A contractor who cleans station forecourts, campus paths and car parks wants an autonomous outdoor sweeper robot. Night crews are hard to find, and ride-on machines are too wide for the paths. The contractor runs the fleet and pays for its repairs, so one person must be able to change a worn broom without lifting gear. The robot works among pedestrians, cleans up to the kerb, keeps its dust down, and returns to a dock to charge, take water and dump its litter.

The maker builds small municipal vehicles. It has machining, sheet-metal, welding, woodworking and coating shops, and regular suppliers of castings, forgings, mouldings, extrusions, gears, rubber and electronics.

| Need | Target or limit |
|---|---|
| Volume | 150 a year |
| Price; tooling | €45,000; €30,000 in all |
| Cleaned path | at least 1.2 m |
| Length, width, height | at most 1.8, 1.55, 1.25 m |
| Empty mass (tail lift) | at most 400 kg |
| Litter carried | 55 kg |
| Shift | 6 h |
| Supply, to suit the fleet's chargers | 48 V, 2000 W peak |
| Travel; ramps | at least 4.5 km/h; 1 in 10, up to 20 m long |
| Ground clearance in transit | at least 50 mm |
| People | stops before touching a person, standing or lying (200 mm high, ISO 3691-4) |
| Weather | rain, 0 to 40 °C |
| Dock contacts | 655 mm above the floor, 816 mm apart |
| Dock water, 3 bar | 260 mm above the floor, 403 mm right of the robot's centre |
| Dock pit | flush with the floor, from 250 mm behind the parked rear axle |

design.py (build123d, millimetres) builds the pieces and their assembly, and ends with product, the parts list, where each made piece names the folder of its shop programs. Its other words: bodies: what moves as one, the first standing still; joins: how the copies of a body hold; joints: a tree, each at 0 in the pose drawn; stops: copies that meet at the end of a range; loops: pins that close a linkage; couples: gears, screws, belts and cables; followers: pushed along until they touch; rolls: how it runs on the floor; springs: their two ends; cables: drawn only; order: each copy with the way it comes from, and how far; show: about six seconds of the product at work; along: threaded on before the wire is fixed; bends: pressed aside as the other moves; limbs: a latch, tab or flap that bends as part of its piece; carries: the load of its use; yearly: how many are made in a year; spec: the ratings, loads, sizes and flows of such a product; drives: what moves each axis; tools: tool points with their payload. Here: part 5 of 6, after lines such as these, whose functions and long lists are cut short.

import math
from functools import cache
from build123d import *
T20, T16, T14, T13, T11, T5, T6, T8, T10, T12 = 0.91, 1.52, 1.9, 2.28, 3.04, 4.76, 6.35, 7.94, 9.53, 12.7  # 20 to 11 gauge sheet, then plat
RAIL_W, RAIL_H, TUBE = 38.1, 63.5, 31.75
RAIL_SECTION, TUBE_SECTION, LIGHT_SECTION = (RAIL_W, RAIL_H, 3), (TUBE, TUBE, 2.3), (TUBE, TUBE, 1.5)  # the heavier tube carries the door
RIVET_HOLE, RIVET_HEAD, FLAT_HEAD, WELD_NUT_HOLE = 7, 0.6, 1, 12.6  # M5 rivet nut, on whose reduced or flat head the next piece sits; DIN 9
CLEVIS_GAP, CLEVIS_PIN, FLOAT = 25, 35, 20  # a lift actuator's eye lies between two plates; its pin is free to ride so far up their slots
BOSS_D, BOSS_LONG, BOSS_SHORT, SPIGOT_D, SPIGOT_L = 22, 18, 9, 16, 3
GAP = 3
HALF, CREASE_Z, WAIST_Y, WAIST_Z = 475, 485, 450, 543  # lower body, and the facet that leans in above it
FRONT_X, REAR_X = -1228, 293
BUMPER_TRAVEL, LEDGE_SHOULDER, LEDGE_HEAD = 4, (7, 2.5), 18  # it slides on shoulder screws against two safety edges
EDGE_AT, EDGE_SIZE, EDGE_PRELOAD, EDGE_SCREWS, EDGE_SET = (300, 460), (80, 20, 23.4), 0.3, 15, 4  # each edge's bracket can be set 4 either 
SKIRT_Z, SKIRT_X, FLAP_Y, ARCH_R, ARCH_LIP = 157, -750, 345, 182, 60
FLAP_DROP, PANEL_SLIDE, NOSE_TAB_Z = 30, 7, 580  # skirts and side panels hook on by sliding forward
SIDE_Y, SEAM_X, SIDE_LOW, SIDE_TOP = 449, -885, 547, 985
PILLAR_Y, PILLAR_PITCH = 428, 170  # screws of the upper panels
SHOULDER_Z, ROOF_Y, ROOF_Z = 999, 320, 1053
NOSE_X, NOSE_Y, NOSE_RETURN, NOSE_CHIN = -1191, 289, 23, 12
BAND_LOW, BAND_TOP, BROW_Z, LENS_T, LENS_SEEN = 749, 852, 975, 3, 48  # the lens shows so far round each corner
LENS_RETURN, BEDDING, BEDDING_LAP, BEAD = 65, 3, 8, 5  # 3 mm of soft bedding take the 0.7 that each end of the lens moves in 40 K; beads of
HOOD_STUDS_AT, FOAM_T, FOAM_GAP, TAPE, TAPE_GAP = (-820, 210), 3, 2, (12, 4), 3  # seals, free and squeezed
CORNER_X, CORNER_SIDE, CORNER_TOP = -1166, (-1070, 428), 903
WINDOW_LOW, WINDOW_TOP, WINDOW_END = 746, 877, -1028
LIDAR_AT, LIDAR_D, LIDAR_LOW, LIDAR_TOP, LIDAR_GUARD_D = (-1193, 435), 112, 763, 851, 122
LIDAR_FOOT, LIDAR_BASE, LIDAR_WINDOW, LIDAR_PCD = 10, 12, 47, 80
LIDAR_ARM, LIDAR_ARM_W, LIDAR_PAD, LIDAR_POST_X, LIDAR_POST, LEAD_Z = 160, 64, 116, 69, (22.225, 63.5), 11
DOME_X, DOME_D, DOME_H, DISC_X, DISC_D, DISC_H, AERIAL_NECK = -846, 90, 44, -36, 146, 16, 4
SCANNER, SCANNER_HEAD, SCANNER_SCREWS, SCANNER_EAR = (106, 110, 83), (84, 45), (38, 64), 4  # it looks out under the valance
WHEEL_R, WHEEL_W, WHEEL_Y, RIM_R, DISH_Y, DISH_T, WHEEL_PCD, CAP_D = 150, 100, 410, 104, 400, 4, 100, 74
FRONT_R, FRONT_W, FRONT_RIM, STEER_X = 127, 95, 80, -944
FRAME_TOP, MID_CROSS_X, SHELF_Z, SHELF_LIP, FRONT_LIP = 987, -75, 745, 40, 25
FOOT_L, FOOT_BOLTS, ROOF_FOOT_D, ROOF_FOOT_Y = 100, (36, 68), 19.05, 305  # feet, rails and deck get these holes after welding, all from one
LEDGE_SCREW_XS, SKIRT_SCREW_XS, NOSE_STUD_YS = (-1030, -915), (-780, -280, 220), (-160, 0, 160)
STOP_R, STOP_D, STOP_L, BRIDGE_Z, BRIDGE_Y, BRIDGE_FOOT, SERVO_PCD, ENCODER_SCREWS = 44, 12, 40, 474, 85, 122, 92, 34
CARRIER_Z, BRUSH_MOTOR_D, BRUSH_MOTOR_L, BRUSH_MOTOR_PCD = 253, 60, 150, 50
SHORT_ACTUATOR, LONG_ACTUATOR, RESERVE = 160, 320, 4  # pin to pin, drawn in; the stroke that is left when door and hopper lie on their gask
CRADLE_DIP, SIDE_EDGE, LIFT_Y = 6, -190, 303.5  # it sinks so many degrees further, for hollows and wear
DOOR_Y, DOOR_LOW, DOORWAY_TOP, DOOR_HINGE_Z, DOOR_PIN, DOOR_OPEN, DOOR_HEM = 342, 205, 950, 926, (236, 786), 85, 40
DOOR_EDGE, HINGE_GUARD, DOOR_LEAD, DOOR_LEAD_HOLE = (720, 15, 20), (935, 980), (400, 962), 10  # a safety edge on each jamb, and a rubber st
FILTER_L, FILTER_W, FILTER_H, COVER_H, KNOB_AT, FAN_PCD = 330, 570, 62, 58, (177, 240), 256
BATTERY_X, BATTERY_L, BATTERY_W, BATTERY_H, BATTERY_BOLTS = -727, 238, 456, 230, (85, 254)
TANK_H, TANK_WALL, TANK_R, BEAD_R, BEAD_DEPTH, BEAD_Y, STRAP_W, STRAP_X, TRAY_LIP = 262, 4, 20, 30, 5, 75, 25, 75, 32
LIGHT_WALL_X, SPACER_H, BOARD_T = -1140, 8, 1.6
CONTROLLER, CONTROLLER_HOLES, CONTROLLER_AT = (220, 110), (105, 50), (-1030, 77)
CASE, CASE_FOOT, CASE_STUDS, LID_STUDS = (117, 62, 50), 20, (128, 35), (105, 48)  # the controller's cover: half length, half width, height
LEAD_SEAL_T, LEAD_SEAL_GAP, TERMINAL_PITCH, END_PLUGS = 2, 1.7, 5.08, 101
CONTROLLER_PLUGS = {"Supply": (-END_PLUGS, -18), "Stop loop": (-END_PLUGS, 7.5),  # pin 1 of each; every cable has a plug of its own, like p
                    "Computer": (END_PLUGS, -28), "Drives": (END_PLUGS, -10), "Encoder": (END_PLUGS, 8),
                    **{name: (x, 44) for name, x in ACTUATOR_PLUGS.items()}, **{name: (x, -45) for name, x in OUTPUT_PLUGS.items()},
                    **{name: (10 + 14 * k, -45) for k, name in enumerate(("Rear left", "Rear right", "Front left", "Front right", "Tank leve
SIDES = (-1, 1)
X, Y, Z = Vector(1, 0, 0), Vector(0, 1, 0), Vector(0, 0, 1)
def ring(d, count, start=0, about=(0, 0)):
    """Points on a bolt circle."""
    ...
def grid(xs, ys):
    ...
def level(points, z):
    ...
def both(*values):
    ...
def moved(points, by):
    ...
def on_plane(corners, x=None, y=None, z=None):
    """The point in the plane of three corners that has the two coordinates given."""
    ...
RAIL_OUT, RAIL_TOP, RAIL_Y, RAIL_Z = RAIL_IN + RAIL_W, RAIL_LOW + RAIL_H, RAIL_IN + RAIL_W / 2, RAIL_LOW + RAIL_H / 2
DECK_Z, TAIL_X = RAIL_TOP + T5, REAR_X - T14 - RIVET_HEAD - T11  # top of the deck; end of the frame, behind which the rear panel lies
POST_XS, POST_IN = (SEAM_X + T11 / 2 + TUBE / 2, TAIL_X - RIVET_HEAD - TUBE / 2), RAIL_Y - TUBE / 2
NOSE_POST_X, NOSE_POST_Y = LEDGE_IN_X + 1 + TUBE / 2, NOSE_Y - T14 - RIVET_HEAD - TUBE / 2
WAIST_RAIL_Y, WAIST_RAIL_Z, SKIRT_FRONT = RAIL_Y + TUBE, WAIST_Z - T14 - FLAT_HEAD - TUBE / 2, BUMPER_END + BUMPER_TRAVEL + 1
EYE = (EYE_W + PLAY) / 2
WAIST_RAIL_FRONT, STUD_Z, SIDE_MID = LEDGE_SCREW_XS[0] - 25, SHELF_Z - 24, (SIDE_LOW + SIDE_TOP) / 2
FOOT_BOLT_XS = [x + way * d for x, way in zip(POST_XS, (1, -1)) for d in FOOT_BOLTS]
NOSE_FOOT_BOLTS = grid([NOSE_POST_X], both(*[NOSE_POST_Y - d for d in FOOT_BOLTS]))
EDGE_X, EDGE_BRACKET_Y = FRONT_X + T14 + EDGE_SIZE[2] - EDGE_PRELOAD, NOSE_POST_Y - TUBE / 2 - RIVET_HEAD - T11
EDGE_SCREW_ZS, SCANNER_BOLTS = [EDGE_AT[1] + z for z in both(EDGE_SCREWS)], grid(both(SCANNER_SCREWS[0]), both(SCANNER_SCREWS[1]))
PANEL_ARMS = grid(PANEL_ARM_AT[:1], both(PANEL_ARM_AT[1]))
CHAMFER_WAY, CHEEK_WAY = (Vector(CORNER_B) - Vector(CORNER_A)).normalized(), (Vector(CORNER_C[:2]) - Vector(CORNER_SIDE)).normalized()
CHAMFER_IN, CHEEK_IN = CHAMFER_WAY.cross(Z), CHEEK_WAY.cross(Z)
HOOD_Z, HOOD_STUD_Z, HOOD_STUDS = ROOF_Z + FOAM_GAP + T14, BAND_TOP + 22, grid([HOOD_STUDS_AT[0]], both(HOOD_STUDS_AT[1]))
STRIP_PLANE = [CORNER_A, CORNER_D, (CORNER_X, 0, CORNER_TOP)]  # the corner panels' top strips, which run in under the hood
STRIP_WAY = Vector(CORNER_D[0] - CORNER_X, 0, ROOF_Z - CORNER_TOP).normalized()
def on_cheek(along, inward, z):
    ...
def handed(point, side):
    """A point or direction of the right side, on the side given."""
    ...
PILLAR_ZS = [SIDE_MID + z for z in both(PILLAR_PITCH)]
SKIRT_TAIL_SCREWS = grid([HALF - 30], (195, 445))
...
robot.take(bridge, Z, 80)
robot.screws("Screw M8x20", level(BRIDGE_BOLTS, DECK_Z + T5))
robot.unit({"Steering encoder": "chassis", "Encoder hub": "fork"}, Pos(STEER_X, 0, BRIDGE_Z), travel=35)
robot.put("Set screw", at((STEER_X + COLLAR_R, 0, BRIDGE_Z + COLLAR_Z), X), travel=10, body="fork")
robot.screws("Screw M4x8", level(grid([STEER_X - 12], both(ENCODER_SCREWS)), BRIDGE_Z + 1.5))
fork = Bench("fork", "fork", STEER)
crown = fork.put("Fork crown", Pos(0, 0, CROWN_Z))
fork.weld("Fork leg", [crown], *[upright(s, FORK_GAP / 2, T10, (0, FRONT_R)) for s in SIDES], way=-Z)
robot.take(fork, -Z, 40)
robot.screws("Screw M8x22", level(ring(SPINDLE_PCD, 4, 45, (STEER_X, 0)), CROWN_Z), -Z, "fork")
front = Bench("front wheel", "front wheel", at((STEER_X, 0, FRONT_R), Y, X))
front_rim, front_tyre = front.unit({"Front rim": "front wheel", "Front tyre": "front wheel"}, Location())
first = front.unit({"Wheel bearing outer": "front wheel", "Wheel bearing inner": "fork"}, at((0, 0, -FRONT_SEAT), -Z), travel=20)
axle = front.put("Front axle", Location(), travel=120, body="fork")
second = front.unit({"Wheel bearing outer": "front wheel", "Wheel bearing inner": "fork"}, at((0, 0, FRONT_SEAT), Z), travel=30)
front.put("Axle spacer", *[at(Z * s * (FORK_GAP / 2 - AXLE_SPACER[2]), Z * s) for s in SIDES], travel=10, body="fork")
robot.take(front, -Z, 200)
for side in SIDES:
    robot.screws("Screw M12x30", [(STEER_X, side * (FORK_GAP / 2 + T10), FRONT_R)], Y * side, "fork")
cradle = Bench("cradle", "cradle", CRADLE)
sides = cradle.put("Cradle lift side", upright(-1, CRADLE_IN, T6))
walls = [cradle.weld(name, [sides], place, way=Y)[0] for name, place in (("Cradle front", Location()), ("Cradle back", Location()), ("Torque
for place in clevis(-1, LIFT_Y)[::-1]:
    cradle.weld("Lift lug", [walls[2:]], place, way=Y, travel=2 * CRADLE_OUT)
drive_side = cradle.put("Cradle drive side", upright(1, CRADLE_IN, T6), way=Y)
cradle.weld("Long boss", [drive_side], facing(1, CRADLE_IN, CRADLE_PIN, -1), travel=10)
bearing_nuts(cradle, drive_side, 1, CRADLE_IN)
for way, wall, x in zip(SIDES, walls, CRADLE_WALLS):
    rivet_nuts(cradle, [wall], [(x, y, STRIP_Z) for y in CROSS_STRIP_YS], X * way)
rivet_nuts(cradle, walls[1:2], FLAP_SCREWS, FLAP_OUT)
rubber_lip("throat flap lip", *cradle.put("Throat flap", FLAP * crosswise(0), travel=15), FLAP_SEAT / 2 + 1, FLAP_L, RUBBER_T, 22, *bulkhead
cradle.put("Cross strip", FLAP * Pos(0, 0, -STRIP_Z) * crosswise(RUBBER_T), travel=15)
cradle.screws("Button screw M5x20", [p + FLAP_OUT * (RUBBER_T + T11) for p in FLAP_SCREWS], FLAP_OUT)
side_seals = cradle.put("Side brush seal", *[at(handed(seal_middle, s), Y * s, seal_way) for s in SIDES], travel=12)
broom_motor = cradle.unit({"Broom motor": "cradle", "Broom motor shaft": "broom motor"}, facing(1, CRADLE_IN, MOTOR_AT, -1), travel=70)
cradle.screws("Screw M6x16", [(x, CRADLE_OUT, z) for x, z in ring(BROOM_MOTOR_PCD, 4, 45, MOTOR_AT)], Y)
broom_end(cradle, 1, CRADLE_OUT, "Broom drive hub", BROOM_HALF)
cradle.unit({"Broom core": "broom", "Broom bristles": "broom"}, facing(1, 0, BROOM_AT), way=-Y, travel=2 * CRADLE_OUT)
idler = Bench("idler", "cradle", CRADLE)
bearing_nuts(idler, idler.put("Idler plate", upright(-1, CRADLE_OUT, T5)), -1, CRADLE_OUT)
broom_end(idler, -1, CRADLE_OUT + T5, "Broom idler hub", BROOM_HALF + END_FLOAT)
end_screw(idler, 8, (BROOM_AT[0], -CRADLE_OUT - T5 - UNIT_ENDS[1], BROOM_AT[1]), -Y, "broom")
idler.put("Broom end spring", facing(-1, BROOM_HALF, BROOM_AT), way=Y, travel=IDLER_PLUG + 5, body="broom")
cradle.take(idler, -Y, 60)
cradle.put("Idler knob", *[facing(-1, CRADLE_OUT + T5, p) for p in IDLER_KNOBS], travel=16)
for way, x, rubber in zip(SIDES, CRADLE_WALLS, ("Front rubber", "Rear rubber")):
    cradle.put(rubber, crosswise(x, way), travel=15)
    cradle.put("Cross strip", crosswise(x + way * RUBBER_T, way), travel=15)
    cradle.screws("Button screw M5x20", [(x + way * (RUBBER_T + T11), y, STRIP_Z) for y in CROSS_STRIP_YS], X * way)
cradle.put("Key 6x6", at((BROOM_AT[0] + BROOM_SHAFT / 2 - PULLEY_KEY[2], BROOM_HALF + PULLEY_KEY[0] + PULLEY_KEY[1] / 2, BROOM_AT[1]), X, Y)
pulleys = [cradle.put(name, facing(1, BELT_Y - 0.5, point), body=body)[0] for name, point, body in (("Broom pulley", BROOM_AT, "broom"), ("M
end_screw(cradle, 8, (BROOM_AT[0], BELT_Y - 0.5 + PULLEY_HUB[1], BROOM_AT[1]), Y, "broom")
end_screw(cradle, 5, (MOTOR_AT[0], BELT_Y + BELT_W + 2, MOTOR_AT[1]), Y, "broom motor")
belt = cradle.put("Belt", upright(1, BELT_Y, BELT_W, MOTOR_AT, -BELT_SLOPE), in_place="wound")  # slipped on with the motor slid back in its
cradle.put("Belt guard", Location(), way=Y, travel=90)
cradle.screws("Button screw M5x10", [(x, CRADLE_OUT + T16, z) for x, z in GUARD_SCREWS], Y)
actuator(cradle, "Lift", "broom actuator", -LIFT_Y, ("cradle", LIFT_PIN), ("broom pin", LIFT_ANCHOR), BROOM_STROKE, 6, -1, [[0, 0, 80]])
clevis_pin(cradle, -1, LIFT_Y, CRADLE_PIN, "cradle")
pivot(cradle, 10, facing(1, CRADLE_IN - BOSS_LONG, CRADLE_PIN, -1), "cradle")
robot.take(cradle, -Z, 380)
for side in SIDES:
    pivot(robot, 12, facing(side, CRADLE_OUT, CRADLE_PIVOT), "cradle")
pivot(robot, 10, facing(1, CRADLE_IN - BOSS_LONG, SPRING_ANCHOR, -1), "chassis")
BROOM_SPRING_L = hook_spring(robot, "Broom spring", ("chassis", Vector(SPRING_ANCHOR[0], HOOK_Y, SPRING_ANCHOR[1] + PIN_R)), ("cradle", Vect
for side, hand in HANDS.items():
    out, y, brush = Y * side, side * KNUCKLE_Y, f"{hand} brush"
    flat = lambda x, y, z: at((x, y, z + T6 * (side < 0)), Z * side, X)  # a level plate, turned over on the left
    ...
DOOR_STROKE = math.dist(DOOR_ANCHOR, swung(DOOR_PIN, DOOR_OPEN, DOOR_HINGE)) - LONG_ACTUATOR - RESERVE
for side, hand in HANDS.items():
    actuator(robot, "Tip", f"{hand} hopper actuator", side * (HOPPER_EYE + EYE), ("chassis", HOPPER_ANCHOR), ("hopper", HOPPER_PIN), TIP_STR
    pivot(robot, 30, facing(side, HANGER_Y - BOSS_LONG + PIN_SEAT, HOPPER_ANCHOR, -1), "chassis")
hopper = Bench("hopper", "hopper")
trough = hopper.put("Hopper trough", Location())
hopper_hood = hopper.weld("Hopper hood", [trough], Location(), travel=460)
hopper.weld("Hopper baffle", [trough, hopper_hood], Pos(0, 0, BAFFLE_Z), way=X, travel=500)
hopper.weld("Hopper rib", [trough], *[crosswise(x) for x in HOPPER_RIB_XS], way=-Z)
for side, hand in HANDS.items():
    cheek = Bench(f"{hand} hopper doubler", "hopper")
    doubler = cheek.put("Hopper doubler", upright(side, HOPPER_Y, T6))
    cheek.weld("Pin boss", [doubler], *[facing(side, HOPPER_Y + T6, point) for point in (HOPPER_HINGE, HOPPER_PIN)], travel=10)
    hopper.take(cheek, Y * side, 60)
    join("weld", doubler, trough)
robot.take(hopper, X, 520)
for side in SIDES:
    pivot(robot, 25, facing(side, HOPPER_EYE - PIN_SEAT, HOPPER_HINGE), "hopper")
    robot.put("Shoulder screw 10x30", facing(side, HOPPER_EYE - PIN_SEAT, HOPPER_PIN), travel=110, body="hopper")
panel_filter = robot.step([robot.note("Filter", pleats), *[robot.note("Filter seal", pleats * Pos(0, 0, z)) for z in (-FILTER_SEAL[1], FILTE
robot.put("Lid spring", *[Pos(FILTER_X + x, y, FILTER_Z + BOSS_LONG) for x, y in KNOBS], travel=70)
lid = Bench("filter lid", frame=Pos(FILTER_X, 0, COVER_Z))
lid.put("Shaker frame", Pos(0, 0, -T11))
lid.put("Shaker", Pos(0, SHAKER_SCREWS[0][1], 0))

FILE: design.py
lid.screws("Button screw M5x12", level(SHAKER_SCREWS, 4))
nuts(lid, level(SHAKER_SCREWS, -T11), -Z)
robot.take(lid, Z, 30)
blower = Bench("blower", frame=lid.frame)
cover = blower.put("Filter cover", Location())
join("snap", blower.put("Shaker grommet", Pos(0, SHAKER_HOLE_Y, COVER_H), travel=10), cover)
fan = blower.unit({"Fan": "chassis", "Fan impeller": "fan"}, Pos(0, 0, COVER_H))
blower.screws("Button screw M5x12", level(ring(FAN_PCD, 4, 45), COVER_H + 3))
nuts(blower, level(ring(FAN_PCD, 4, 45), COVER_H - T13), -Z)
robot.take(blower, Z, 70)
robot.put("Star knob", *[lid.frame * Pos(*p, T13) for p in KNOBS], travel=90)
hinge("fan", "chassis", "fan", (FILTER_X, 0, COVER_Z + COVER_H + FAN_H), -Z)
drive("fan", fan, 0.8, 1.6, 18000)


# Battery, tank and the units on the deck
def boxes(bench, z):
    for name, (*_, places) in BOXES.items():
        if places[0][2] == z:
            bench.put(name, *[Pos(x, y, z) * Rot(0, 0, turn) for x, y, _, turn in places], travel=30)
            if z == SHELF_Z:
                nuts(bench, level(ears(name), z + 3))
            else:
                bench.screws("Button screw M5x10", level(ears(name), z + 3))


boxes(robot, DECK_Z)
join("snap", robot.put("Deck grommet", *[Pos(*p, DECK_Z) for p in DECK_HOLES], travel=15), deck)
BATTERY = Pos(BATTERY_X, 0, DECK_Z)
robot.put("Battery", BATTERY, travel=320)
water = Bench("water", frame=BATTERY)
tray = water.put("Tank tray", Location())
for side in SIDES:
    rivet_nuts(water, tray, [(x, side * TRAY_Y, STRAP_SCREW_Z) for x in both(STRAP_X)], Y * side)
tank = water.put("Water tank", Pos(0, 0, TRAY_H))
water.put("Tank strap", *[Pos(x, 0, 0) for x in both(STRAP_X)], travel=300)
for side in SIDES:
    water.screws("Button screw M5x16", [(x, side * (STRAP_Y + T16), STRAP_SCREW_Z) for x in both(STRAP_X)], Y * side)
TANK_FITTINGS = {"Suction pipe": TANK_H - 10, "Level switch": TANK_H - 40, "Tank filler": 30, "Overflow": 15}
for (name, reach), port in zip(TANK_FITTINGS.items(), TANK_PORTS):
    join("snap", water.put(name, Pos(*port, TRAY_H + TANK_H), travel=reach + 5), tank)
join("snap", water.put("Tank cap", Pos(0, 0, TRAY_H) * Pos(TANK_CAP_AT), travel=20) + water.put("Drain cock", Pos(0, 0, TRAY_H) * at(DRAIN_AT, -Y, Z), travel=20), tank)
robot.take(water, Z, 260)
robot.screws("Screw M8x20", level(moved(BATTERY_SCREWS, (BATTERY_X, 0)), DECK_Z + BATTERY_EAR + T13))

# Welded upper frame. It is dressed on a stand, open from below and behind, and then lowered on the chassis
TOP_Z = FRAME_TOP - TUBE / 2
frame, posts, top_rails, waists = Bench("upper frame"), {}, {}, {}
for side in SIDES:
    wall = Bench(f"{HANDS[side]} frame side")
    waist = waists[side] = wall.put("Waist rail", at((WAIST_RAIL_FRONT, side * WAIST_RAIL_Y, WAIST_RAIL_Z), X, Y))
    posts[side] = [wall.weld(name, [waist], at((x, side * RAIL_Y, POST_LOW), Z, X), way=-Y * side)[0] for name, x in zip(("Front post", "Rear post"), POST_XS)]
    top_rails[side] = wall.put("Top rail", at((POST_XS[0] + TUBE / 2, side * RAIL_Y, TOP_Z), X, Y), way=Z)
    join("weld", posts[side], top_rails[side])
    wall.weld("Frame foot", [posts[side]], *[at((x, side * RAIL_Y, RAIL_TOP), Z, X * way) for x, way in zip(POST_XS, (1, -1))], way=-Z)
    wall.weld("Pillar strip", [posts[side][:1]], at((SEAM_X - side * T11 / 2, 0, 0), X * side, Y * side), way=-X)
    wall.weld("Long boss", [posts[side][1:]], facing(side, POST_IN, DOOR_HINGE, -1), travel=10)
    if side < 0:
        frame.steps = wall.steps
        across_tubes = [frame.weld(name, [onto], at((x, -POST_IN, z), Y, -X), way=Y)[0] for name, onto, x, z in (
            ("Roof bearer", posts[side][:1], POST_XS[0], TOP_Z), ("Roof bearer", top_rails[side], MID_CROSS_X, TOP_Z),
            ("Cross tube", posts[side][1:], POST_XS[1], TOP_Z), ("Cross tube", posts[side][:1], POST_XS[0], SHELF_Z - T11 - TUBE / 2))]
    else:
        frame.take(wall, Y, 60)
        join("weld", across_tubes, [posts[side][0], *top_rails[side], posts[side][1], posts[side][0]])

anchors = frame.weld("Door anchor", [across_tubes[1:2]], *[upright(s, DOOR_EYE + BOSS_LONG, T8) for s in SIDES], way=-Z)
frame.weld("Long boss", [anchors], *[facing(s, DOOR_EYE + BOSS_LONG, DOOR_ANCHOR, -1) for s in SIDES], travel=10)
shelf = frame.weld("Shelf", [across_tubes[3:]], Location(), travel=30)
nose_posts = frame.weld("Nose post", [shelf], *[at((NOSE_POST_X, s * NOSE_POST_Y, DECK_Z + T8), Z, Y * s) for s in SIDES], way=-Z)
frame.weld("Lidar doubler", [shelf, nose_posts], *[at((0, 0, SHELF_Z - T11 - T8 * (s > 0)), Z * s, X) for s in SIDES], way=-Z, travel=360)
frame.weld("Frame foot", [nose_posts], *[at((NOSE_POST_X, s * NOSE_POST_Y, DECK_Z), Z, -Y * s) for s in SIDES], way=-Z)
nose_tube = frame.put("Nose tube", at((NOSE_POST_X - TUBE, -NOSE_TUBE_HALF, WAIST_RAIL_Z + FLAT_HEAD), Y, -X), way=-X)
join("weld", nose_posts, nose_tube)
for side, nose_post in zip(SIDES, nose_posts):
    rivet_nuts(frame, [nose_post], [(NOSE_POST_X, side * (NOSE_POST_Y + TUBE / 2), NOSE_TAB_Z)], Y * side)
    rivet_nuts(frame, [nose_post], [(NOSE_POST_X, side * (NOSE_POST_Y - TUBE / 2), z) for z in EDGE_SCREW_ZS], -Y * side)
    rivet_nuts(frame, waists[side], level(grid(LEDGE_SCREW_XS + SKIRT_SCREW_XS, [side * WAIST_RAIL_Y]), WAIST_RAIL_Z + TUBE / 2), piece="Flat rivet nut")
    rivet_nuts(frame, posts[side][1:], [(TAIL_X - RIVET_HEAD, side * RAIL_Y, z) for z in TAIL_SCREW_ZS], X)
join("press", frame.put("Clinch stud", *[Pos(*p, SHELF_Z - T11) for p in SHELF_STUDS], way=-Z, travel=16), shelf)  # clinched

# Bumper: at docking speed, when the scanner is muted, a touch slides or rocks it back on the safety edges, which stop the robot
bumper = Bench("bumper", "bumper")
shell = bumper.put("Bumper", Location())
ledge = bumper.weld("Bumper ledge", [shell], Pos(0, 0, WAIST_Z - T14), travel=20)
frame.take(bumper, -X, 420)
ledge_screws = frame.put("Ledge screw", *[Pos(*p, WAIST_Z - T14) for p in grid(LEDGE_SCREW_XS + SKIRT_SCREW_XS, both(WAIST_RAIL_Y))], travel=16)
edges = []
for side, hand in HANDS.items():
    sensor = Bench(f"{hand} safety edge")
    bracket = sensor.put("Edge bracket", facing(side, EDGE_BRACKET_Y, (NOSE_POST_X, EDGE_AT[1])))
    edges += sensor.put("Safety edge", at((EDGE_X, side * EDGE_AT[0], EDGE_AT[1]), -X, Y), travel=15)
    join("glue", edges[-1:], bracket)
    frame.take(sensor, -Y * side, 100)
    frame.screws("Button screw M5x16", [(NOSE_POST_X, side * EDGE_BRACKET_Y, z) for z in EDGE_SCREW_ZS], -Y * side)
slide("bumper", "chassis", "bumper", (LEDGE_SCREW_XS[0], 0, WAIST_Z), X, BUMPER_TRAVEL, holds_by=edges[:1] + shell)
stops("bumper", BUMPER_TRAVEL, ledge + ledge_screws[:1])


# Electronics, light band and lidars
def board(bench, name, place, screws, way):
    """A circuit board on spacers."""
    bench.put("Board spacer", *[at(p, way) for p in screws], travel=15)
    bench.put(name, place, travel=20)
    bench.screws("Screw M3x14", [Vector(p) + way * (SPACER_H + BOARD_T) for p in screws], way)


boxes(frame, SHELF_Z)
join("snap", frame.put("Shelf grommet", *[Pos(*p, SHELF_Z) for p in SHELF_HOLES], travel=15), shelf)
CONTROLS = Pos(*CONTROLLER_AT, SHELF_Z) * Rot(0, 0, 90)
board(frame, "Controller board", CONTROLS * Pos(0, 0, SPACER_H), level(CONTROLLER_SCREWS, SHELF_Z), Z)
join("glue", frame.put("Cover gasket", CONTROLS), shelf)
COVER = CONTROLS * Pos(0, 0, FOAM_GAP)
case = Bench("controller cover", frame=COVER)
case_walls = case.put("Controller cover", Location())
join("press", case.put("Clinch stud", *[Pos(*p, CASE[2] - T16) for p in LID_HOLES], way=-Z, travel=16), case_walls)  # clinched
frame.take(case, Z, 60)
nuts(frame, level(CASE_SCREWS, SHELF_Z + FOAM_GAP + T16))
frame.put("Lead seal", COVER * Pos(0, 0, CASE[2]), travel=20)
frame.put("Controller lid", COVER * Pos(0, 0, CASE[2] + LEAD_SEAL_GAP), travel=20)
nuts(frame, [(COVER * Pos(*p, CASE[2] + LEAD_SEAL_GAP + T16)).position for p in LID_HOLES])
light = Bench("light band")
light_housing = light.put("Light housing", Location())
join("press", light.put("Clinch stud", *[at((*p, SHELF_Z + T14), -Z) for p in LIGHT_SCREWS], way=Z, travel=16), light_housing)  # clinched
join("snap", light.put("Panel grommet", *[at((LIGHT_WALL_X, y, BAND_MID), -X) for y in LED_YS], travel=10), light_housing)
for y, screws in zip(LED_YS, (LED_SCREWS[:6], LED_SCREWS[6:])):
    board(light, "Light board", at((LIGHT_WALL_X - SPACER_H, y, BAND_MID), -X, -Y), [(LIGHT_WALL_X, *p) for p in screws], -X)
light.put("Nut M3", *[at((LIGHT_WALL_X + T14, *p), X) for p in LED_SCREWS], travel=8)
bedding = light.put("Lens bedding", Location(), in_place="poured")
join("glue", light_housing + light.put("Light lens", Pos(NOSE_X, 0, BAND_LOW), way=-X, travel=LENS_RETURN + 10), bedding)
frame.take(light, Z, 40)
nuts(frame, level(LIGHT_SCREWS, SHELF_Z - T11), -Z)
pockets = {}
for side, hand in HANDS.items():
    lidar = Bench(f"{hand} lidar", frame=at(handed((*LIDAR_AT, LIDAR_LOW), side), Z, handed(CHAMFER_IN, side)))
    lidar.put("Lidar bracket", Location())
    lidar.unit({"Lidar": "chassis", "Lidar window": "chassis"}, Pos(0, 0, LIDAR_FOOT))
    lidar.screws("Screw M5x16", level(ring(LIDAR_PCD, 3, 60), 0), -Z)
    lidar.put("Lidar post", Pos(LIDAR_POST_X, 0, LIDAR_FOOT), travel=80)
    lidar.put("Lidar cap", Pos(0, 0, LIDAR_FOOT + LIDAR_POST_H), travel=30)
    lidar.screws("Screw M5x80", level(CAP_SCREWS, 0), -Z)
    frame.take(lidar, Z, 30)
    frame.screws("Screw M6x40", [handed(p, side) + Z * (LIDAR_RISE + LIDAR_FOOT) for p in BRACKET_SCREWS])
    pockets[side] = frame.put(f"Lidar pocket {hand}", Location(), travel=150)
    join("snap", frame.put("Lidar grommet", at(handed(POCKET_LEAD, side), handed(POCKET_WAY.cross(Z), side)), travel=10), pockets[side])
    nuts(frame, [(x, side * y, SHELF_Z + T14) for x, y in POCKET_SCREWS])


# Skin. Every weldment is coated before its bushes, nuts and studs go in; seams between a panel's own facets are welded and dressed, and are drawn as root gaps
def studded(piece, studs, way, kind="Weld stud"):
    """A panel with weld studs on its back, which go through a lip of the frame."""
    panel = Bench(piece.lower())
    skin = panel.put(piece, Location())
    panel.weld(kind, [skin], *[at(p, way) for p in studs], travel=15)
    return panel, skin


corners = {}
for side, hand in HANDS.items():
    frame.put("Ledge screw", facing(side, NOSE_Y - T14, (NOSE_POST_X, NOSE_TAB_Z)), travel=16)
    inward = handed(CHAMFER_IN, side)
    panel, corners[side] = studded(f"Corner panel {hand}", [handed(p, side) for p in CORNER_STUDS], inward)
    join("press", panel.put("Clinch nut", *[at((SEAM_X - T11 / 2 - T14, side * PILLAR_Y, z), -X) for z in PILLAR_ZS], travel=8), corners[side])  # clinched
    frame.take(panel, -inward, 200)
    nuts(frame, [handed(stud + CHAMFER_IN * T11, side) for stud in CORNER_STUDS], inward, path=[list(inward * 20), [0, 0, -25], [90, 0, 0], [0, -90 * side, 0], [0, 0, -440]])
    frame.screws("Screw M5x10", [(SEAM_X + T11 / 2, side * PILLAR_Y, z) for z in PILLAR_ZS], X)
    marker = at(handed(on_cheek(0, LENS_T * (side < 0), WINDOW_LOW), side), handed(CHEEK_IN * side, side), handed(CHEEK_WAY, side))
    join("glue", frame.put("Marker lens", marker, way=handed(-CHEEK_IN, side), travel=15), pockets[side])
    join("glue", frame.put("Cheek tape", at(on_plane(STRIP_PLANE, x=CORNER_X + TAPE_START, y=side * (NOSE_Y - 4)), STRIP_WAY.cross(Y), STRIP_WAY), travel=15), corners[side])
join("glue", frame.put("Shelf sealant", Location(), in_place="poured"), shelf)
tail = Bench("rear panel")
rear_panel = tail.put("Rear panel", crosswise(TAIL_X))
rivet_nuts(tail, rear_panel, [(TAIL_X + T11, *p) for p in TAIL_NUTS], X)
join("snap", tail.put("Door edge grommet", *[at((TAIL_X + T11, y, DOOR_LEAD[1]), X) for y in both(DOOR_LEAD[0])], travel=10), rear_panel)
for name, points in TAIL_UNITS.items():
    tail.put(name, *[at((TAIL_X + T11, *p), X) for p in points], travel=PANEL_DEPTH + 5)
tail.put("Panel nut M22", *[at((TAIL_X, *p), -X, Z) for points in TAIL_UNITS.values() for p in points], travel=PANEL_DEPTH)
frame.take(tail, X, 60)
frame.screws("Button screw M5x16", [(TAIL_X + T11, *p) for p in grid(both(RAIL_Y), TAIL_SCREW_ZS)], X)

ROOF_FEET = grid((POST_XS[0], MID_CROSS_X), both(ROOF_FOOT_Y))
roof = Bench("roof")
roof_skin = roof.put("Roof", Location())
roof.weld("Roof foot", [roof_skin], *[Pos(*p, FRAME_TOP) for p in ROOF_FEET], way=-Z, travel=20)
roof.put("Disc antenna", Pos(DISC_X, 0, ROOF_Z), travel=25)
roof.put("Antenna nut", at((DISC_X, 0, ROOF_Z - T14), -Z), travel=20)
join("glue", roof.put("Hood seal", Location(), travel=15), roof_skin)
frame.take(roof, Z, 100)
frame.put("Screw M6x16", *[at((*p, FRAME_TOP - LIGHT_SECTION[2]), -Z) for p in ROOF_FEET], path=[[0, 0, -TUBE - 25], [70, 0, 0], [0, 0, -660]])
# Each door actuator is limited to 1 A, or 500 N, and their pots keep them in step. The door moves only at the dock, with the sounder on, and its
# edge at 75 mm/s; a touch on either jamb's safety edge stops it within 4 mm
for side, hand in HANDS.items():
    actuator(frame, "Tip", f"{hand} door actuator", side * (DOOR_EYE - EYE), ("chassis", DOOR_ANCHOR), ("door", DOOR_PIN), DOOR_STROKE, 15, -1, [[0, -60 * side, 0]], RESERVE, 500)
    pivot(frame, 20, facing(side, DOOR_EYE, DOOR_ANCHOR, -1), "chassis")
join("glue", frame.put("Seam sealant", *[at((SEAM_X - s * T11 / 2, 0, 0), X * s, Y * s) for s in SIDES], way=Z, in_place="poured"), roof_skin)
robot.take(frame, Z, 850)
robot.put("Screw M8x12", *[at((*p, RAIL_TOP - RAIL_SECTION[2]), -Z) for p in grid(FOOT_BOLT_XS, both(RAIL_Y))], travel=RAIL_H + 15)
robot.screws("Screw M8x14", level(NOSE_FOOT_BOLTS, RAIL_TOP), -Z)

# The leads between frame and chassis are plugged through the open nose, 500 x 175, by which fuses, drives, converter and servo are changed too.
# Its cover draws off forward when two screws under the hood are out
nose = Bench("front panel")
arms = nose.weld("Panel arm", [nose.put("Front panel", Location())], *[Pos(0, y, 0) for _, y in PANEL_ARMS], way=X)
join("press", nose.put("Clinch nut", *[at((*p, SHELF_Z - 2 * T11), -Z) for p in PANEL_ARMS], travel=8), arms)  # clinched
robot.take(nose, -X, 140)
robot.screws("Screw M5x10", level(PANEL_ARMS, SHELF_Z))
# The hood is the electronics' service cover: with two wing nuts slackened it slides off forward, antenna and all
hood, hood_skin = studded("Hood", level(grid([NOSE_X + T14], NOSE_STUD_YS), HOOD_STUD_Z), X, "Weld pin")
hood.weld("Weld stud", [hood_skin], *[at((*p, HOOD_Z - T14), -Z) for p in HOOD_STUDS], travel=15)
hood.put("Dome antenna", Pos(DOME_X, 0, HOOD_Z), travel=25)
hood.put("Antenna nut", at((DOME_X, 0, HOOD_Z - T14), -Z), travel=20)
robot.take(hood, -X, 440)
for side, stud in zip(SIDES, HOOD_STUDS):
    robot.put("Wing nut", at((*stud, ROOF_Z - T14), -Z), path=[[0, 0, -110], [0, 300 * side, 0]])

door = Bench("rear door", "door")
leaf = door.put("Rear door", Location())
ribs = door.weld("Door rib", [leaf], *[upright(s, DOOR_RIB_Y, T8) for s in SIDES], way=-X)
door.weld("Short boss", [ribs], *[facing(s, DOOR_RIB_Y, DOOR_PIN, -1) for s in SIDES], travel=10)
bush(door, ribs, *[facing(s, DOOR_RIB_Y + T8, DOOR_HINGE) for s in SIDES])
join("glue", door.put("Door gasket", crosswise(REAR_X - T16, -1)), leaf)
robot.take(door, X, 100)
for side in SIDES:
    pivot(robot, 12, facing(side, POST_IN - BOSS_LONG, DOOR_HINGE, -1), "chassis", path=[[0, -30 * side, 0], [-80, 0, 0], [0, 220 * side, 0]])
    pivot(robot, 20, facing(side, DOOR_EYE, DOOR_PIN, -1), "door", path=[[0, -40 * side, 0], [-70, 0, -55], [0, 250 * side, 0]])
hinge_guard = robot.put("Hinge guard", crosswise(TAIL_X + T11), travel=15)
jambs = robot.put("Door edge", *[at((TAIL_X + T11, y, DOOR_LOW + DOOR_EDGE[0] / 2), X, Z) for y in both(DOOR_Y + GAP + DOOR_EDGE[1] / 2)], travel=15)
join("glue", hinge_guard + jambs, rear_panel)
rubber_lip("hinge guard lip", *hinge_guard, DOORWAY_TOP, HINGE_GUARD[0], LEAD_SEAL_T, 80, *leaf)
hinge("rear door", "chassis", "door", (DOOR_HINGE[0], 0, DOOR_HINGE[1]), -Y, range=[0, DOOR_OPEN])

# Skirts and side panels each come off with their two rear screws
for side, hand in HANDS.items():
    skirt = Bench(f"{hand} skirt")
    skin = skirt.put(f"Skirt {hand}", Location())
    skirt.weld("Arch lip", [skin], upright(side, HALF - T14 - ARCH_LIP, ARCH_LIP, (0, WHEEL_R)), way=-Y * side, travel=70)
    skirt.weld("Skirt ledge", [skin], at((0, 0, WAIST_Z - T14 * (side > 0)), Z * side, X), way=-Y * side, travel=20)
    hook_on = [[PANEL_SLIDE, 0, 0], [0, side * 180, 0]]
    robot.take(skirt, Y * side, path=hook_on)
    robot.put("Side panel", at((0, side * SIDE_Y, SIDE_MID), Z * side, X), path=hook_on)
    robot.screws("Button screw M5x16", [(REAR_X, side * y, z) for y, z in SKIRT_TAIL_SCREWS + grid([PILLAR_Y], PILLAR_ZS)], X)

# ---- Cables and hoses
# Supply rails
#   48 V: battery (100 Ah, 100 A) - 80 A fuse - busbar block. The key switch opens the battery's own disconnect; the docking contacts reach it through the block's charge relay.
#   48 V switched: fuse - contactor (150 A) - the block's branch fuses, 60 A peak for each motor drive and 15 A for servo, brush motors and fan.
#   24 V: converter (25 A) - fuse block on the shelf - controller board (10 A), computer, router, receiver and safety relay, which feeds the scanner.
# Loads and inputs. Each lead is a sheathed cable with supply, return and signal cores; those from the busbar block carry CAN too
#   transaxle motor, encoder and brake: motor drive 1, one hybrid cable. Broom motor and Hall sensors: motor drive 2, one hybrid cable.
#   steering servo, both brush motors, fan: 48 V drives of their own, from the busbar block. Steering encoder: 24 V and CAN from the controller's own plug.
#   three lift and two hopper actuators with their position pots: the controller's H-bridges, limited to 3.2 A each. Door actuators with their pots: a bridge each, limited to 1 A.
#   pump, valve, shaker, each light board, each tail lamp and the sounder: the controller's switched outputs. CAN runs from the computer through the controller to the busbar block.
#   two front and two rear ultrasonic sensors and tank level: the controller's inputs. Lidars and rear camera: router, power over Ethernet. Antennas: receiver and router.
#   safety scanner, both stop buttons, the bumper's two safety edges and the door's two: safety relay, which opens the contactor and the bridges' rail; the transaxle's brake then falls in.
#   safety relay's CAN lead to the busbar block: it reads speed and steering angle to choose the scanner's field, and mutes or restarts at the computer's call only at 0.05 m/s or less.
# On the left, nothing passes in front of the dust drawer, the filter or the broom's idler plate.
# Leads and hoses are bundled and tied to the frame, and end in their units' plugs; neither ties nor plugs are drawn, and the hoses stand among the cables
CABLES, BEND = [], 4  # bends are of four diameters' radius
RED, BLUE, ORANGE, GREY_LEAD, BLACK_LEAD, GREEN_LEAD, HOSE = (f"{colour} rubber" for colour in ("red", "blue", "orange", "grey", "black", "green", "#58a8d8"))


def cable(d, finish, *corners):
    """Straight runs from corner to corner. A corner is a point of the chassis or (body, point); with None for its body it only steers a loop of slack."""
    bodies, points = zip(*[(c[0], Vector(c[1])) if len(tuple(c)) == 2 else ("chassis", Vector(c)) for c in corners])
    ways = [(b - a).normalized() for a, b in zip(points, points[1:])]
    through = [(bodies[0], points[0], ways[0])]
    for body, p, u, v in zip(bodies[1:], points[1:], ways, ways[1:]):
        reach = BEND * d * math.tan(math.radians(u.get_angle(v) / 2))
        if body:
            through += [(body, p - u * reach, u), (body, p + v * reach, v)][:1 + (reach > 1)]
    through.append((bodies[-1], points[-1], ways[-1]))
    CABLES.append({"d": d, "finish": finish, "through": [[body, [round(c, 1) for c in p], [round(c, 3) + 0 for c in way]] for body, p, way in through]})

def on(piece, point, copy=0):
    """A point of a piece, where its copy stands."""
    return (PLACES[piece][copy] * Pos(*point)).position


def socket(name, place=0, copy=0):
    """On a box's row of sockets; place runs from -1 to 1."""
    length, width, height, _ = BOXES[name]
    spot = (length / 2 - 23, place * 0.28 * width) if name in END_SOCKETS else (place * (length / 2 - 16), 0)
    return on(name, (*spot, height + SOCKET_H), copy)


def plug(name):
    """A socket of the controller; the two terminal blocks take their leads on top."""
    return on("Controller board", (*CONTROLLER_PLUGS[name], BOARD_T + 9 * (name in TERMINALS)))


def at_height(point, z):
    return Vector(*tuple(point)[:2], z)


def jumper(d, finish, a, b, z, *by):
    """Up from one socket, across at a height and down to another."""
    cable(d, finish, a, at_height(a, z), *level(by, z), at_height(b, z), b)


def rearward(start, side, y, z):
    """From a socket on the shelf, past the front post, into the side passage at y."""
    return [start, at_height(start, z), (POST_XS[0] + 22, side * 312, z), (POST_XS[0] + 92, side * y, z)]


def down_from_shelf(start, z, side, shift, low):
    hole = Vector(*SHELF_HOLES[side < 0], z) + shift
    return [start, at_height(start, z), hole, at_height(hole, low)]


def under_deck(side, shift, high, low):
    hole = Vector(*DECK_HOLES[side > 0], high) + shift
    return [hole, at_height(hole, low)]


def to_actuator(piece, copy, name, point, way):
    """The last corners of a lead that leaves an actuator's case at a point, both in the case's own frame."""
    end = on(piece, point, copy)
    return [(None, on(piece, Vector(point) + way, copy)), (f"{name} case", end)]


def tail_unit(name, copy=0):
    end = on(name, (0, 0, -PANEL_DEPTH), copy)
    return [end - X * 42, end]


bus = lambda k: socket("Busbar block", k / 7.5 - 1)  # sixteen sockets from left to right
relay = lambda k: socket("Safety relay", k / 5.5 - 1)  # twelve sockets, one for each lead
pole = lambda k: on("Battery", (-BATTERY_L / 2 - POLE_L, POLES[k][0], POLE_Z))
PASSAGE_Y = RAIL_Y - 1  # between chamber and waist rail

# Power
cable(10, RED, pole(0), pole(0) - X * 45, at_height(socket("Fuse holder", 1), pole(0).Z), socket("Fuse holder", 1))
cable(10, BLACK_LEAD, pole(1), pole(1) - X * 45, at_height(bus(3), pole(1).Z), bus(3))
jumper(10, RED, socket("Fuse holder", -1), socket("Contactor", 1), 545)
jumper(10, RED, socket("Contactor", -1), bus(2), 545)
jumper(8, RED, socket("Fuse holder"), bus(1), 595)
jumper(8, ORANGE, bus(0), socket("Converter", -1), 522)
jumper(11, ORANGE, bus(15), socket("Motor drive", 1), 530)
jumper(11, ORANGE, bus(13), socket("Motor drive", 1, 1), 550)
cable(8, ORANGE, bus(7), at_height(bus(7), 620), (PINION_X - 30, bus(7).Y, 620))
encoder = Vector(STEER_X, 23, BRIDGE_Z + ENCODER_H)
cable(4, GREY_LEAD, *down_from_shelf(plug("Encoder"), 836, 1, Vector(-8, -8), 660), at_height(encoder, 660), encoder)
cable(5, GREY_LEAD, pole(2), pole(2) - X * 30, at_height(bus(10), pole(2).Z), bus(10))
cable(9, RED, *down_from_shelf(socket("Fuse block", 1), 830, -1, Y * 7, 660), at_height(socket("Converter", 1), 660), socket("Converter", 1))
for side, copy, k in ((-1, 0, 4), (1, 1, 11)):
    gland = on("Brush motor", (BRUSH_MOTOR_D / 2, 0, BRUSH_MOTOR_L - 24), copy)
    y, bow = side * (KNUCKLE_Y + TUBE / 2 + 4.5), SWING_X - 50  # a slack loop near the pivots, then tied along the arm's outer side
    along_arm = [(f"{HANDS[side]} arm", p) for p in ((bow, y, 410), (bow, y, 330), (-900, y, 330), gland + X * 35, gland)]
    cable(7, ORANGE, bus(k), at_height(bus(k), 612), (-950, side * 364, 612), (-950, side * 364, 460), (-950, y, 460), (None, (bow, y, 460)), *along_arm)
    cable(8, (BLACK_LEAD, RED)[copy], bus(k + 1), at_height(bus(k + 1), 645), (-900, side * 310, 645), (-820, side * 310, 645), (-720, side * 408, 655), *tail_unit("Charging contact", copy))
cable(7, ORANGE, bus(14), at_height(bus(14), 655), (-900, 280, 655), (-650, 280, 655), (-650, 280, 975), (FILTER_X - 130, 0, 975), (FILTER_X - 44, 0, 975))
box = on("Transaxle", (AXLE_MOTOR_X, 210, 62))
cable(12, ORANGE, socket("Motor drive", -1), at_height(socket("Motor drive", -1), 575), (-800, 322, 575), (-700, PASSAGE_Y, 575), (-590, PASSAGE_Y, 485), (60, PASSAGE_Y, 485), (155, 408, 485),
      (155, 408, 325), (150, 295, box.Z), box + Y * 35, box)
end = on("Broom motor", (0, 0, BROOM_MOTOR_L))
cable(11, ORANGE, socket("Motor drive", -1, 1), at_height(socket("Motor drive", -1, 1), 600), (-1040, 150, 600), (-1040, 150, 488), *under_deck(1, -Y * 6, 488, 325), (-800, 154, 325), (-770, 40, 325),
      (None, (-700, 10, 325)), (None, end - Y * 80), ("cradle", end))

# Shelf
jumper(3.5, BLACK_LEAD, socket("Fuse block", 0.8), plug("Supply") + X * TERMINAL_PITCH, 838)
for k, (d, end) in enumerate(((3.5, plug("Supply")), (5, socket("Computer", -1)), (4, socket("Router", -1)), (4, socket("Satellite receiver", -1)), (4, relay(0)))):
    jumper(d, RED, socket("Fuse block", 0.6 - 0.4 * k), end, 850 + 6 * k)
jumper(5, GREEN_LEAD, socket("Computer", -0.3), socket("Router", -0.6), 845)
jumper(4, GREY_LEAD, socket("Computer", 0.3), socket("Satellite receiver"), 880)
jumper(4, GREY_LEAD, socket("Computer", 1), plug("Computer"), 840)
for k in range(2):
    jumper(3.5, BLUE, relay(2 - k), plug("Stop loop") - X * TERMINAL_PITCH * k, 880 + 6 * k)
cable(4, GREY_LEAD, *down_from_shelf(plug("Drives"), 826, 1, -X * 8, 675), (-1060, 90, 675), at_height(bus(8), 675), bus(8))
cable(4, GREY_LEAD, *down_from_shelf(relay(3), 866, 1, Vector(-8, 8), 700), (-1060, 98, 700), at_height(bus(9), 700), bus(9))
cable(5, BLUE, *down_from_shelf(relay(4), 848, 1, Y * 8, 690), at_height(socket("Contactor"), 690), socket("Contactor"))
for copy, side in enumerate(SIDES):
    band, back = plug(f"{HANDS[side].title()} band"), on("Light board", (0, 0, 0), copy)
    cable(4, BLUE, band, at_height(band, 828), (-1095, back.Y, 828), (-1115, back.Y, back.Z), back)
    port, (post, lidar) = socket("Router", 0.2 * side), (on("Lidar", (x, 0, LEAD_Z - 2), copy) for x in (LIDAR_POST_X + 26, LIDAR_D / 2))
    behind, before = (handed(POCKET_LEAD + POCKET_WAY.cross(Z) * reach, side) for reach in (36, -20))
    cable(6, BLACK_LEAD, port, at_height(port, 892), at_height(behind, 892), behind, before, post, lidar)
dome, disc = (on(name, (0, 0, -AERIAL_DEPTH)) for name in ("Dome antenna", "Disc antenna"))
jumper(4, BLACK_LEAD, socket("Satellite receiver", 1), dome, 935)
cable(4, BLACK_LEAD, socket("Router", 1), at_height(socket("Router", 1), 1010), (-100, 80, 1010), at_height(disc, 1010), disc)

# Safety scanner, safety edges and front sensors
way, gland = under_deck(1, -X * 11, 494, 320), on("Safety scanner", (-30, -SCANNER[1] / 2, 25))
cable(6, BLUE, *down_from_shelf(relay(5), 854, 1, Vector(), 650), (-1090, way[0].Y, 650), (-1090, way[0].Y, 494), way[0], at_height(way[1], gland.Z), gland + Y * 45, gland)
for copy, side in enumerate(SIDES):
    edge, sonar = on("Safety edge", (0, -EDGE_SIZE[1] / 2, 8), copy), on("Ultrasonic sensor", (0, 0, -PANEL_DEPTH), copy)
    cable(4, BLUE, *down_from_shelf(relay(8 + 2 * copy), 860, side, Vector(8, -8), 680), (-1105, edge.Y, 680), (-1105, edge.Y, 495), at_height(edge, 495), edge)
    hole = under_deck(side, X * 11, 490, 330)
    cable(4, GREY_LEAD, *down_from_shelf(plug(f"Front {HANDS[side]}"), 842, side, -Y * 11, 670), (-1100, hole[0].Y, 670), (-1100, hole[0].Y, 490), *hole, sonar + X * 30, sonar)

# Rear panel, tank and filter
for copy, side in enumerate(SIDES):
    cable(5, BLUE, *rearward(relay(6 + 5 * copy), side, 408, 900), (100, side * 408, 900), *tail_unit("Stop button", copy))
    top, hole = on("Door edge", (DOOR_EDGE[0] / 2, 0, DOOR_EDGE[2] / 2), copy), Vector(TAIL_X, side * DOOR_LEAD[0], DOOR_LEAD[1])
    cable(4, BLUE, *rearward(relay(7 + 2 * copy), side, 408, 930), (100, side * 408, 930), hole - X * 70, hole, hole + X * 25, at_height(top, hole.Z), top)
    cable(4, BLUE, *rearward(plug(f"{HANDS[side].title()} lamp"), side, 408, 908), (-150, side * 420, 908), (-50, side * 420, 770), *tail_unit("Tail lamp", copy))
    cable(4, GREY_LEAD, *rearward(plug(f"Rear {HANDS[side]}"), side, PASSAGE_Y, 914), (-604, side * PASSAGE_Y, 914), (-604, side * PASSAGE_Y, 460), (160, side * PASSAGE_Y, 460),
          (213, side * 403, 445), (213, side * 403, 345), *tail_unit("Ultrasonic sensor", copy + 2))
cable(4, BLUE, *rearward(plug("Sounder"), -1, PASSAGE_Y, 920), (-596, -PASSAGE_Y, 920), (-596, -PASSAGE_Y, 468), (160, -PASSAGE_Y, 468), (205, -410, 450), (205, -410, 300), *tail_unit("Sounder"))
cable(6, GREEN_LEAD, *rearward(socket("Router", 0.6), 1, 408, 922), (-700, 430, 712), *tail_unit("Rear camera"))
cable(4, BLUE, pole(3), pole(3) - X * 36, (-894, -300, 665), (-800, -300, 665), (-720, -408, 680), (-150, -408, 680), (-100, -408, 712), *tail_unit("Isolator"))
jumper(4, GREY_LEAD, plug("Tank level"), on("Level switch", (0, 0, FITTING_H)), 1000)
shaker = on("Shaker", (0, -20, 22))
cable(4, BLUE, *rearward(plug("Shaker"), -1, 330, 928)[:3], (FILTER_X, -290, 928), (FILTER_X, SHAKER_HOLE_Y, 928), (FILTER_X, SHAKER_HOLE_Y, shaker.Z), shaker)
cable(4, BLUE, *down_from_shelf(plug("Pump"), 830, 1, X * 8, 700), (-890, 262, 700), at_height(socket("Water pump"), 700), socket("Water pump"))
cable(4, BLUE, *down_from_shelf(plug("Valve"), 835, -1, -X * 7, 700), (-890, -262, 700), at_height(socket("Water valve", -1), 700), socket("Water valve", -1))

# Actuators
REAR_LEAD = (-ACTUATOR_MOTOR, 0, 14), -Z * 45
for copy, side in enumerate(SIDES):
    hand = HANDS[side]
    cable(6, GREY_LEAD, *rearward(plug(f"{hand.title()} brush"), side, PASSAGE_Y, 936), (-615, side * PASSAGE_Y, 936), (-615, side * PASSAGE_Y, 497), (-470, side * PASSAGE_Y, 497), (-415, side * 405, 470),
          (None, (-415, side * KNUCKLE_Y, 420)), *to_actuator("Lift actuator", copy + 1, f"{hand} brush actuator", *REAR_LEAD))
    cable(6, GREY_LEAD, *rearward(plug(f"{hand.title()} door"), side, 330, 885)[:3], (-220, side * 300, 885), (-170, side * 300, 885), *to_actuator("Tip actuator", copy + 2, f"{hand} door actuator", *REAR_LEAD))
    lead = to_actuator("Tip actuator", copy, f"{hand} hopper actuator", (-ACTUATOR_MOTOR - 17, 0, 90), -X * 45)
    cable(6, GREY_LEAD, *rearward(plug(f"{hand.title()} hopper"), side, PASSAGE_Y, 944), (-160, side * PASSAGE_Y, 944), (-160, side * PASSAGE_Y, 600), (-160, side * 320, 540), (-160, side * 320, 480), *lead)
gland = on("Lift actuator", (-ACTUATOR_MOTOR, 0, 102))  # it sinks with the cradle, and draws on a loop that stands between the lift posts
cable(6, GREY_LEAD, *rearward(plug("Broom"), -1, 330, 870)[:3], (-765, -LIFT_Y, 870), (-765, -LIFT_Y, 440), (-715, -LIFT_Y, 440), (None, (-715, -LIFT_Y, 545)),
      *[("broom actuator case", p) for p in (at_height(gland, 545), gland)])

filler, suction, overflow = (on(name, (0, 0, FITTING_H)) for name in ("Tank filler", "Suction pipe", "Overflow"))
cable(8, HOSE, filler, at_height(filler, 985), (-630, 0, 985), (-630, 256, 985), (-630, 256, 690), (-630, PASSAGE_Y, 630), (-550, PASSAGE_Y, 530), (120, PASSAGE_Y, 530), (170, PASSAGE_Y, 475),
      (200, 415, 475), (200, 415, 300), *tail_unit("Water inlet"))
spill = lambda side: [(-590, side * 458, 492), (-590, side * 458, SKIRT_Z + 10)]  # down to the road, clear of the electrics
cable(16, HOSE, overflow, at_height(overflow, 1000), (BATTERY_X, 326, 1000), (BATTERY_X, 326, 492), (BATTERY_X, 458, 492), *spill(1))
cock = on("Drain cock", (0, 0, COCK_L))
cable(8, HOSE, cock, cock - Y * 45, (-670, -PASSAGE_Y, 600), (-670, -PASSAGE_Y, 492), *spill(-1))
jumper(8, HOSE, suction, socket("Water pump", -1), 970)
jumper(8, HOSE, socket("Water pump", 1), socket("Water valve", 1), 540, (-900, 329), (-900, -305))
for copy, side in enumerate(SIDES):
    nipple, outlet = on("Hose fitting", (0, 0, 20), copy), on("Water valve", (-BOXES["Water valve"][0] / 2, -8 * side, 50))
    way = under_deck(side, Y * 7 * side, 483, 370)
    cable(8, HOSE, outlet, outlet - X * 25, (-915, outlet.Y, 515), (-915, way[0].Y, 515), (-1010, way[0].Y, 515), (-1080, way[0].Y, 483), *way, at_height(nipple, nipple.Z) - Y * side * 55, nipple)


# ---- Parts list
S235, ALU, AL6061, STAINLESS, C45 = "mild steel S235", "aluminium 5052-H32", "aluminium 6061-T6", "stainless steel 304", "steel C45"
GREY, HOOD_BLACK, BLACK, ZINC = "#909194 paint", "#303032 paint", "#222224 paint", "zinc steel"

def made(material, finish, *names):
    return {name: {"folder": name.lower().replace(" ", "_"), "material": material, "finish": finish} for name in names}


def bought(what, **parts):
    """A unit as sold. Each piece: material, finish, grams and, if it has any, its threads."""
    return {name.replace("_", " "): {"bought": what, "material": p[0], "finish": p[1], "grams": p[2], **({"threads": p[3]} if p[3:] else {})} for name, p in parts.items()}


def thread(d, starts, way, length, male=False, pitch=None):
    pitch = pitch or {4: 0.7, 5: 0.8, 6: 1, 8: 1.25, 10: 1.5}[d]
    return [{"male": male, "d": d, "pitch": pitch, "from": list(Vector(p)), "to": list(Vector(p) + way * length)} for p in starts]


def shaft_thread(neck, shoulder, d, length, size):
    return thread(size, [(0, 0, -shoulder - length)], Z, 2.5 * size + 4)


O = [(0, 0, 0)]
BOX_DATA = {"Motor drive": ("brushless motor drive 48 V 60 A peak, CAN, brake output, IP65", "aluminium", "aluminium", 900),
            "Converter": ("DC-DC converter 48 V to 24 V 600 W, fused, IP65", "aluminium", "aluminium", 1100),
            "Contactor": ("sealed contactor 48 V 150 A, coil 24 V, with precharge", "PBT", "black plastic", 450),
            "Fuse holder": ("bolt-down fuse 80 A 58 V in a sealed holder, IP65", "PBT", "red plastic", 120),
            "Fuse block": ("sealed blade fuse block 24 V 30 A, six ways, IP65", "PBT", "black plastic", 150),
            "Busbar block": ("sealed distribution block 48 V 150 A with branch fuses under its lid, charge relay and CAN hub, IP65", "PBT", "dark grey plastic", 800),
            "Water pump": ("diaphragm pump 24 V 15 W, 1 l/min at 3 bar, with pressure switch", "PA6", "black plastic", 350),
            "Water valve": ("solenoid water valve 24 V 5 W, two outlets", "brass", "brass", 250),
            "Computer": ("fanless navigation computer 24 V 60 W, IP65", "aluminium", "dark grey paint", 2200),
            "Router": ("mobile router with powered Ethernet switch 24 V 6 W, IP65", "aluminium", "blue paint", 300),
            "Satellite receiver": ("RTK satellite receiver with inertial unit 24 V 3 W, IP65", "aluminium", "orange paint", 200),
            "Safety relay": ("configurable two-channel safety relay 24 V 3 W, IP65, with CANopen Safety, field switching for a scanner, and inputs for it, two stop buttons and four safety edges", "PA6", "yellow plastic", 350)}
PANEL_DATA = {"Stop button": ("sealed compact emergency stop, M22 barrel with rear plug, twist release, 2 NC", "PA6", "red plastic", 60), "Tail lamp": ("panel signal lamp M22 with LED, 24 V 0.5 W", "PC", "#d02010 plastic", 25),
              "Isolator": ("key switch 22 mm, 24 V, opens the battery's own disconnect", "PA6", "black plastic", 70), "Rear camera": ("sealed Ethernet camera 22 mm, 24 V 2 W", "aluminium", "black paint", 60),
              "Ultrasonic sensor": ("wide-beam ultrasonic range sensor M22, 24 V 1 W", "PBT", "black plastic", 40), "Charging contact": ("sprung charging contact 60 V 50 A in an M22 insulator", "copper", "copper", 160),
              "Water inlet": ("docking water inlet with check valve, M22", "brass", "brass", 120), "Sounder": ("sealed panel sounder M22, 24 V 0.5 W, 90 dB", "PC", "black plastic", 30)}
PIECES = {
    **made(S235, BLACK, "Rail", "Cross member", "Rear cross member", "Nose rail", "Nose cross", "Lidar doubler", "Deck", "Valance", "Scanner plate", "Axle hanger", "Hinge lug",
           "Cradle ear", "Lift post", "Spring post", "Brush bracket", "Chamber", "Bulkhead", "Deflector", "Filter seat", "Front post", "Rear post", "Nose post",
           "Top rail", "Cross tube", "Roof bearer", "Waist rail", "Nose tube", "Frame foot", "Pillar strip", "Door anchor", "Shelf", "Fork crown", "Fork leg",
           "Knuckle", "Brush crank", "Brush arm", "Arm heel", "Arm horn", "Carrier upright", "Carrier deck", "Cradle drive side", "Cradle lift side", "Idler plate", "Lift lug",
           "Torque bar", "Cradle front", "Cradle back", "Belt guard", "Light housing", "Tank tray"),
    **made(S235, ZINC, "Steering bridge", "Edge bracket", "Side strip", "Cross strip", "Shaker frame"),
    **made(S235, GREY, "Rear door", "Door rib"),
    **made(ALU, GREY, "Bumper", "Bumper ledge", "Rear panel", "Skirt left", "Skirt right", "Skirt ledge", "Arch lip", "Side panel", "Corner panel left", "Corner panel right", "Roof"),
    **made(ALU, HOOD_BLACK, "Hood", "Front panel", "Panel arm"),
    **made(ALU, "aluminium", "Filter cover", "Dust drawer", "Drawer front", "Controller cover", "Controller lid"),
    **made(STAINLESS, "stainless steel", "Long boss", "Short boss", "Pin boss", "Anchor boss", "Lift stub", "Swing stub", "Seal sleeve", "Axle spacer",
           "Hopper trough", "Hopper hood", "Hopper doubler", "Hopper rib", "Hopper baffle", "Tank strap"),
    **made(C45, "blackened steel", "Spindle", "Steering gear", "Steering pinion"),
    **made(C45, ZINC, "Front axle", "Rear hub", "Broom drive hub", "Broom idler hub"),
    **made(AL6061, BLACK, "Steering head", "Lidar bracket", "Lidar post", "Lidar cap", "Brush hub", "Spray bar"),
    **made(AL6061, "aluminium", "Hub cap", "Roof foot"),
    **made(ALU, BLACK, "Lidar pocket left", "Lidar pocket right"),
    **made("acrylic", "#1810d8 clear", "Light lens"),
    **made("acrylic", "#3a34b4 plastic", "Marker lens"),
    **made("rubber NR", "black rubber", "Side rubber", "Front rubber", "Rear rubber", "Throat flap"),
    **made("rubber EPDM", "black rubber", "Lead seal", "Hinge guard"),
    **made("foam", "dark grey foam", "Throat gasket", "Door gasket", "Drawer gasket", "Cover gasket", "Hood seal"),
    **made("HDPE", "white plastic", "Water tank"),
    **made("FR4", "green", "Controller board"),
    **made("FR4", "blue", "Light board"),
    **{name: {"bought": "ISO4762 " + name.split()[1]} for name in PLACES if name.startswith("Screw M")},
    **{name: {"bought": "ISO7380 " + name.split()[2]} for name in PLACES if name.startswith("Button screw")},
    **{name: {"bought": what} for name, what in (("Wheel bolt M10x16", "ISO4017 M10x16"), ("Set screw", "ISO4026 M4x6"), ("Clinch nut", "CLINCH M5"), ("Clinch stud", "STUD M5x12"), ("Nut M3", "ISO4032 M3"),
                                                 ("Lock nut M8", "ISO7040 M8"), ("Wing nut", "DIN315 M5"), ("Dowel", "ISO2338 6x12"))},
    **{f"Washer M{d}": {"bought": f"thick shaft-end washer M{d}, {outside} x {t}, zinc steel", "material": "steel", "finish": ZINC} for d, (_, outside, t) in WASHERS.items()},
    **{f"Shoulder screw 10x{n}": {"bought": f"shoulder screw 10 x {n}, M8, ISO 7379, 12.9, with locking patch", "material": "alloy steel 12.9", "finish": "blackened steel", "threads": thread(8, [(0, 0, -2.8)], -Z, 10.2, True)} for n in (10, 12, 20, 25, 30, CLEVIS_PIN)},
    **{f"Key {w}x{h}": {"bought": f"parallel key DIN6885 A {w} x {h} x {n}, steel C45", "material": C45, "finish": "bright steel"} for w, h, n in ((8, 7, KEY_L), (6, 6, PULLEY_KEY[1]))},
    "Circlip": {"bought": "shaft circlip DIN 471 25 x 1.2, groove 23.9 x 1.3", "material": "spring steel", "finish": "blackened steel", "flexible": True},
    "Belt": {"bought": "timing belt round-tooth 5 mm, 25 wide, endless, 800 long, 160 teeth", "material": "rubber", "finish": "black rubber", "grams": 70, "flexible": True},
    **{f"End screw M{d}x{n}": {"bought": f"socket screw M{d} x {n}, ISO 4762, 8.8, with locking patch DIN 267-28", "material": "steel, class 8.8", "finish": ZINC, "threads": thread(d, O, -Z, n, True)}
       for d, n in END_SCREWS.items()},
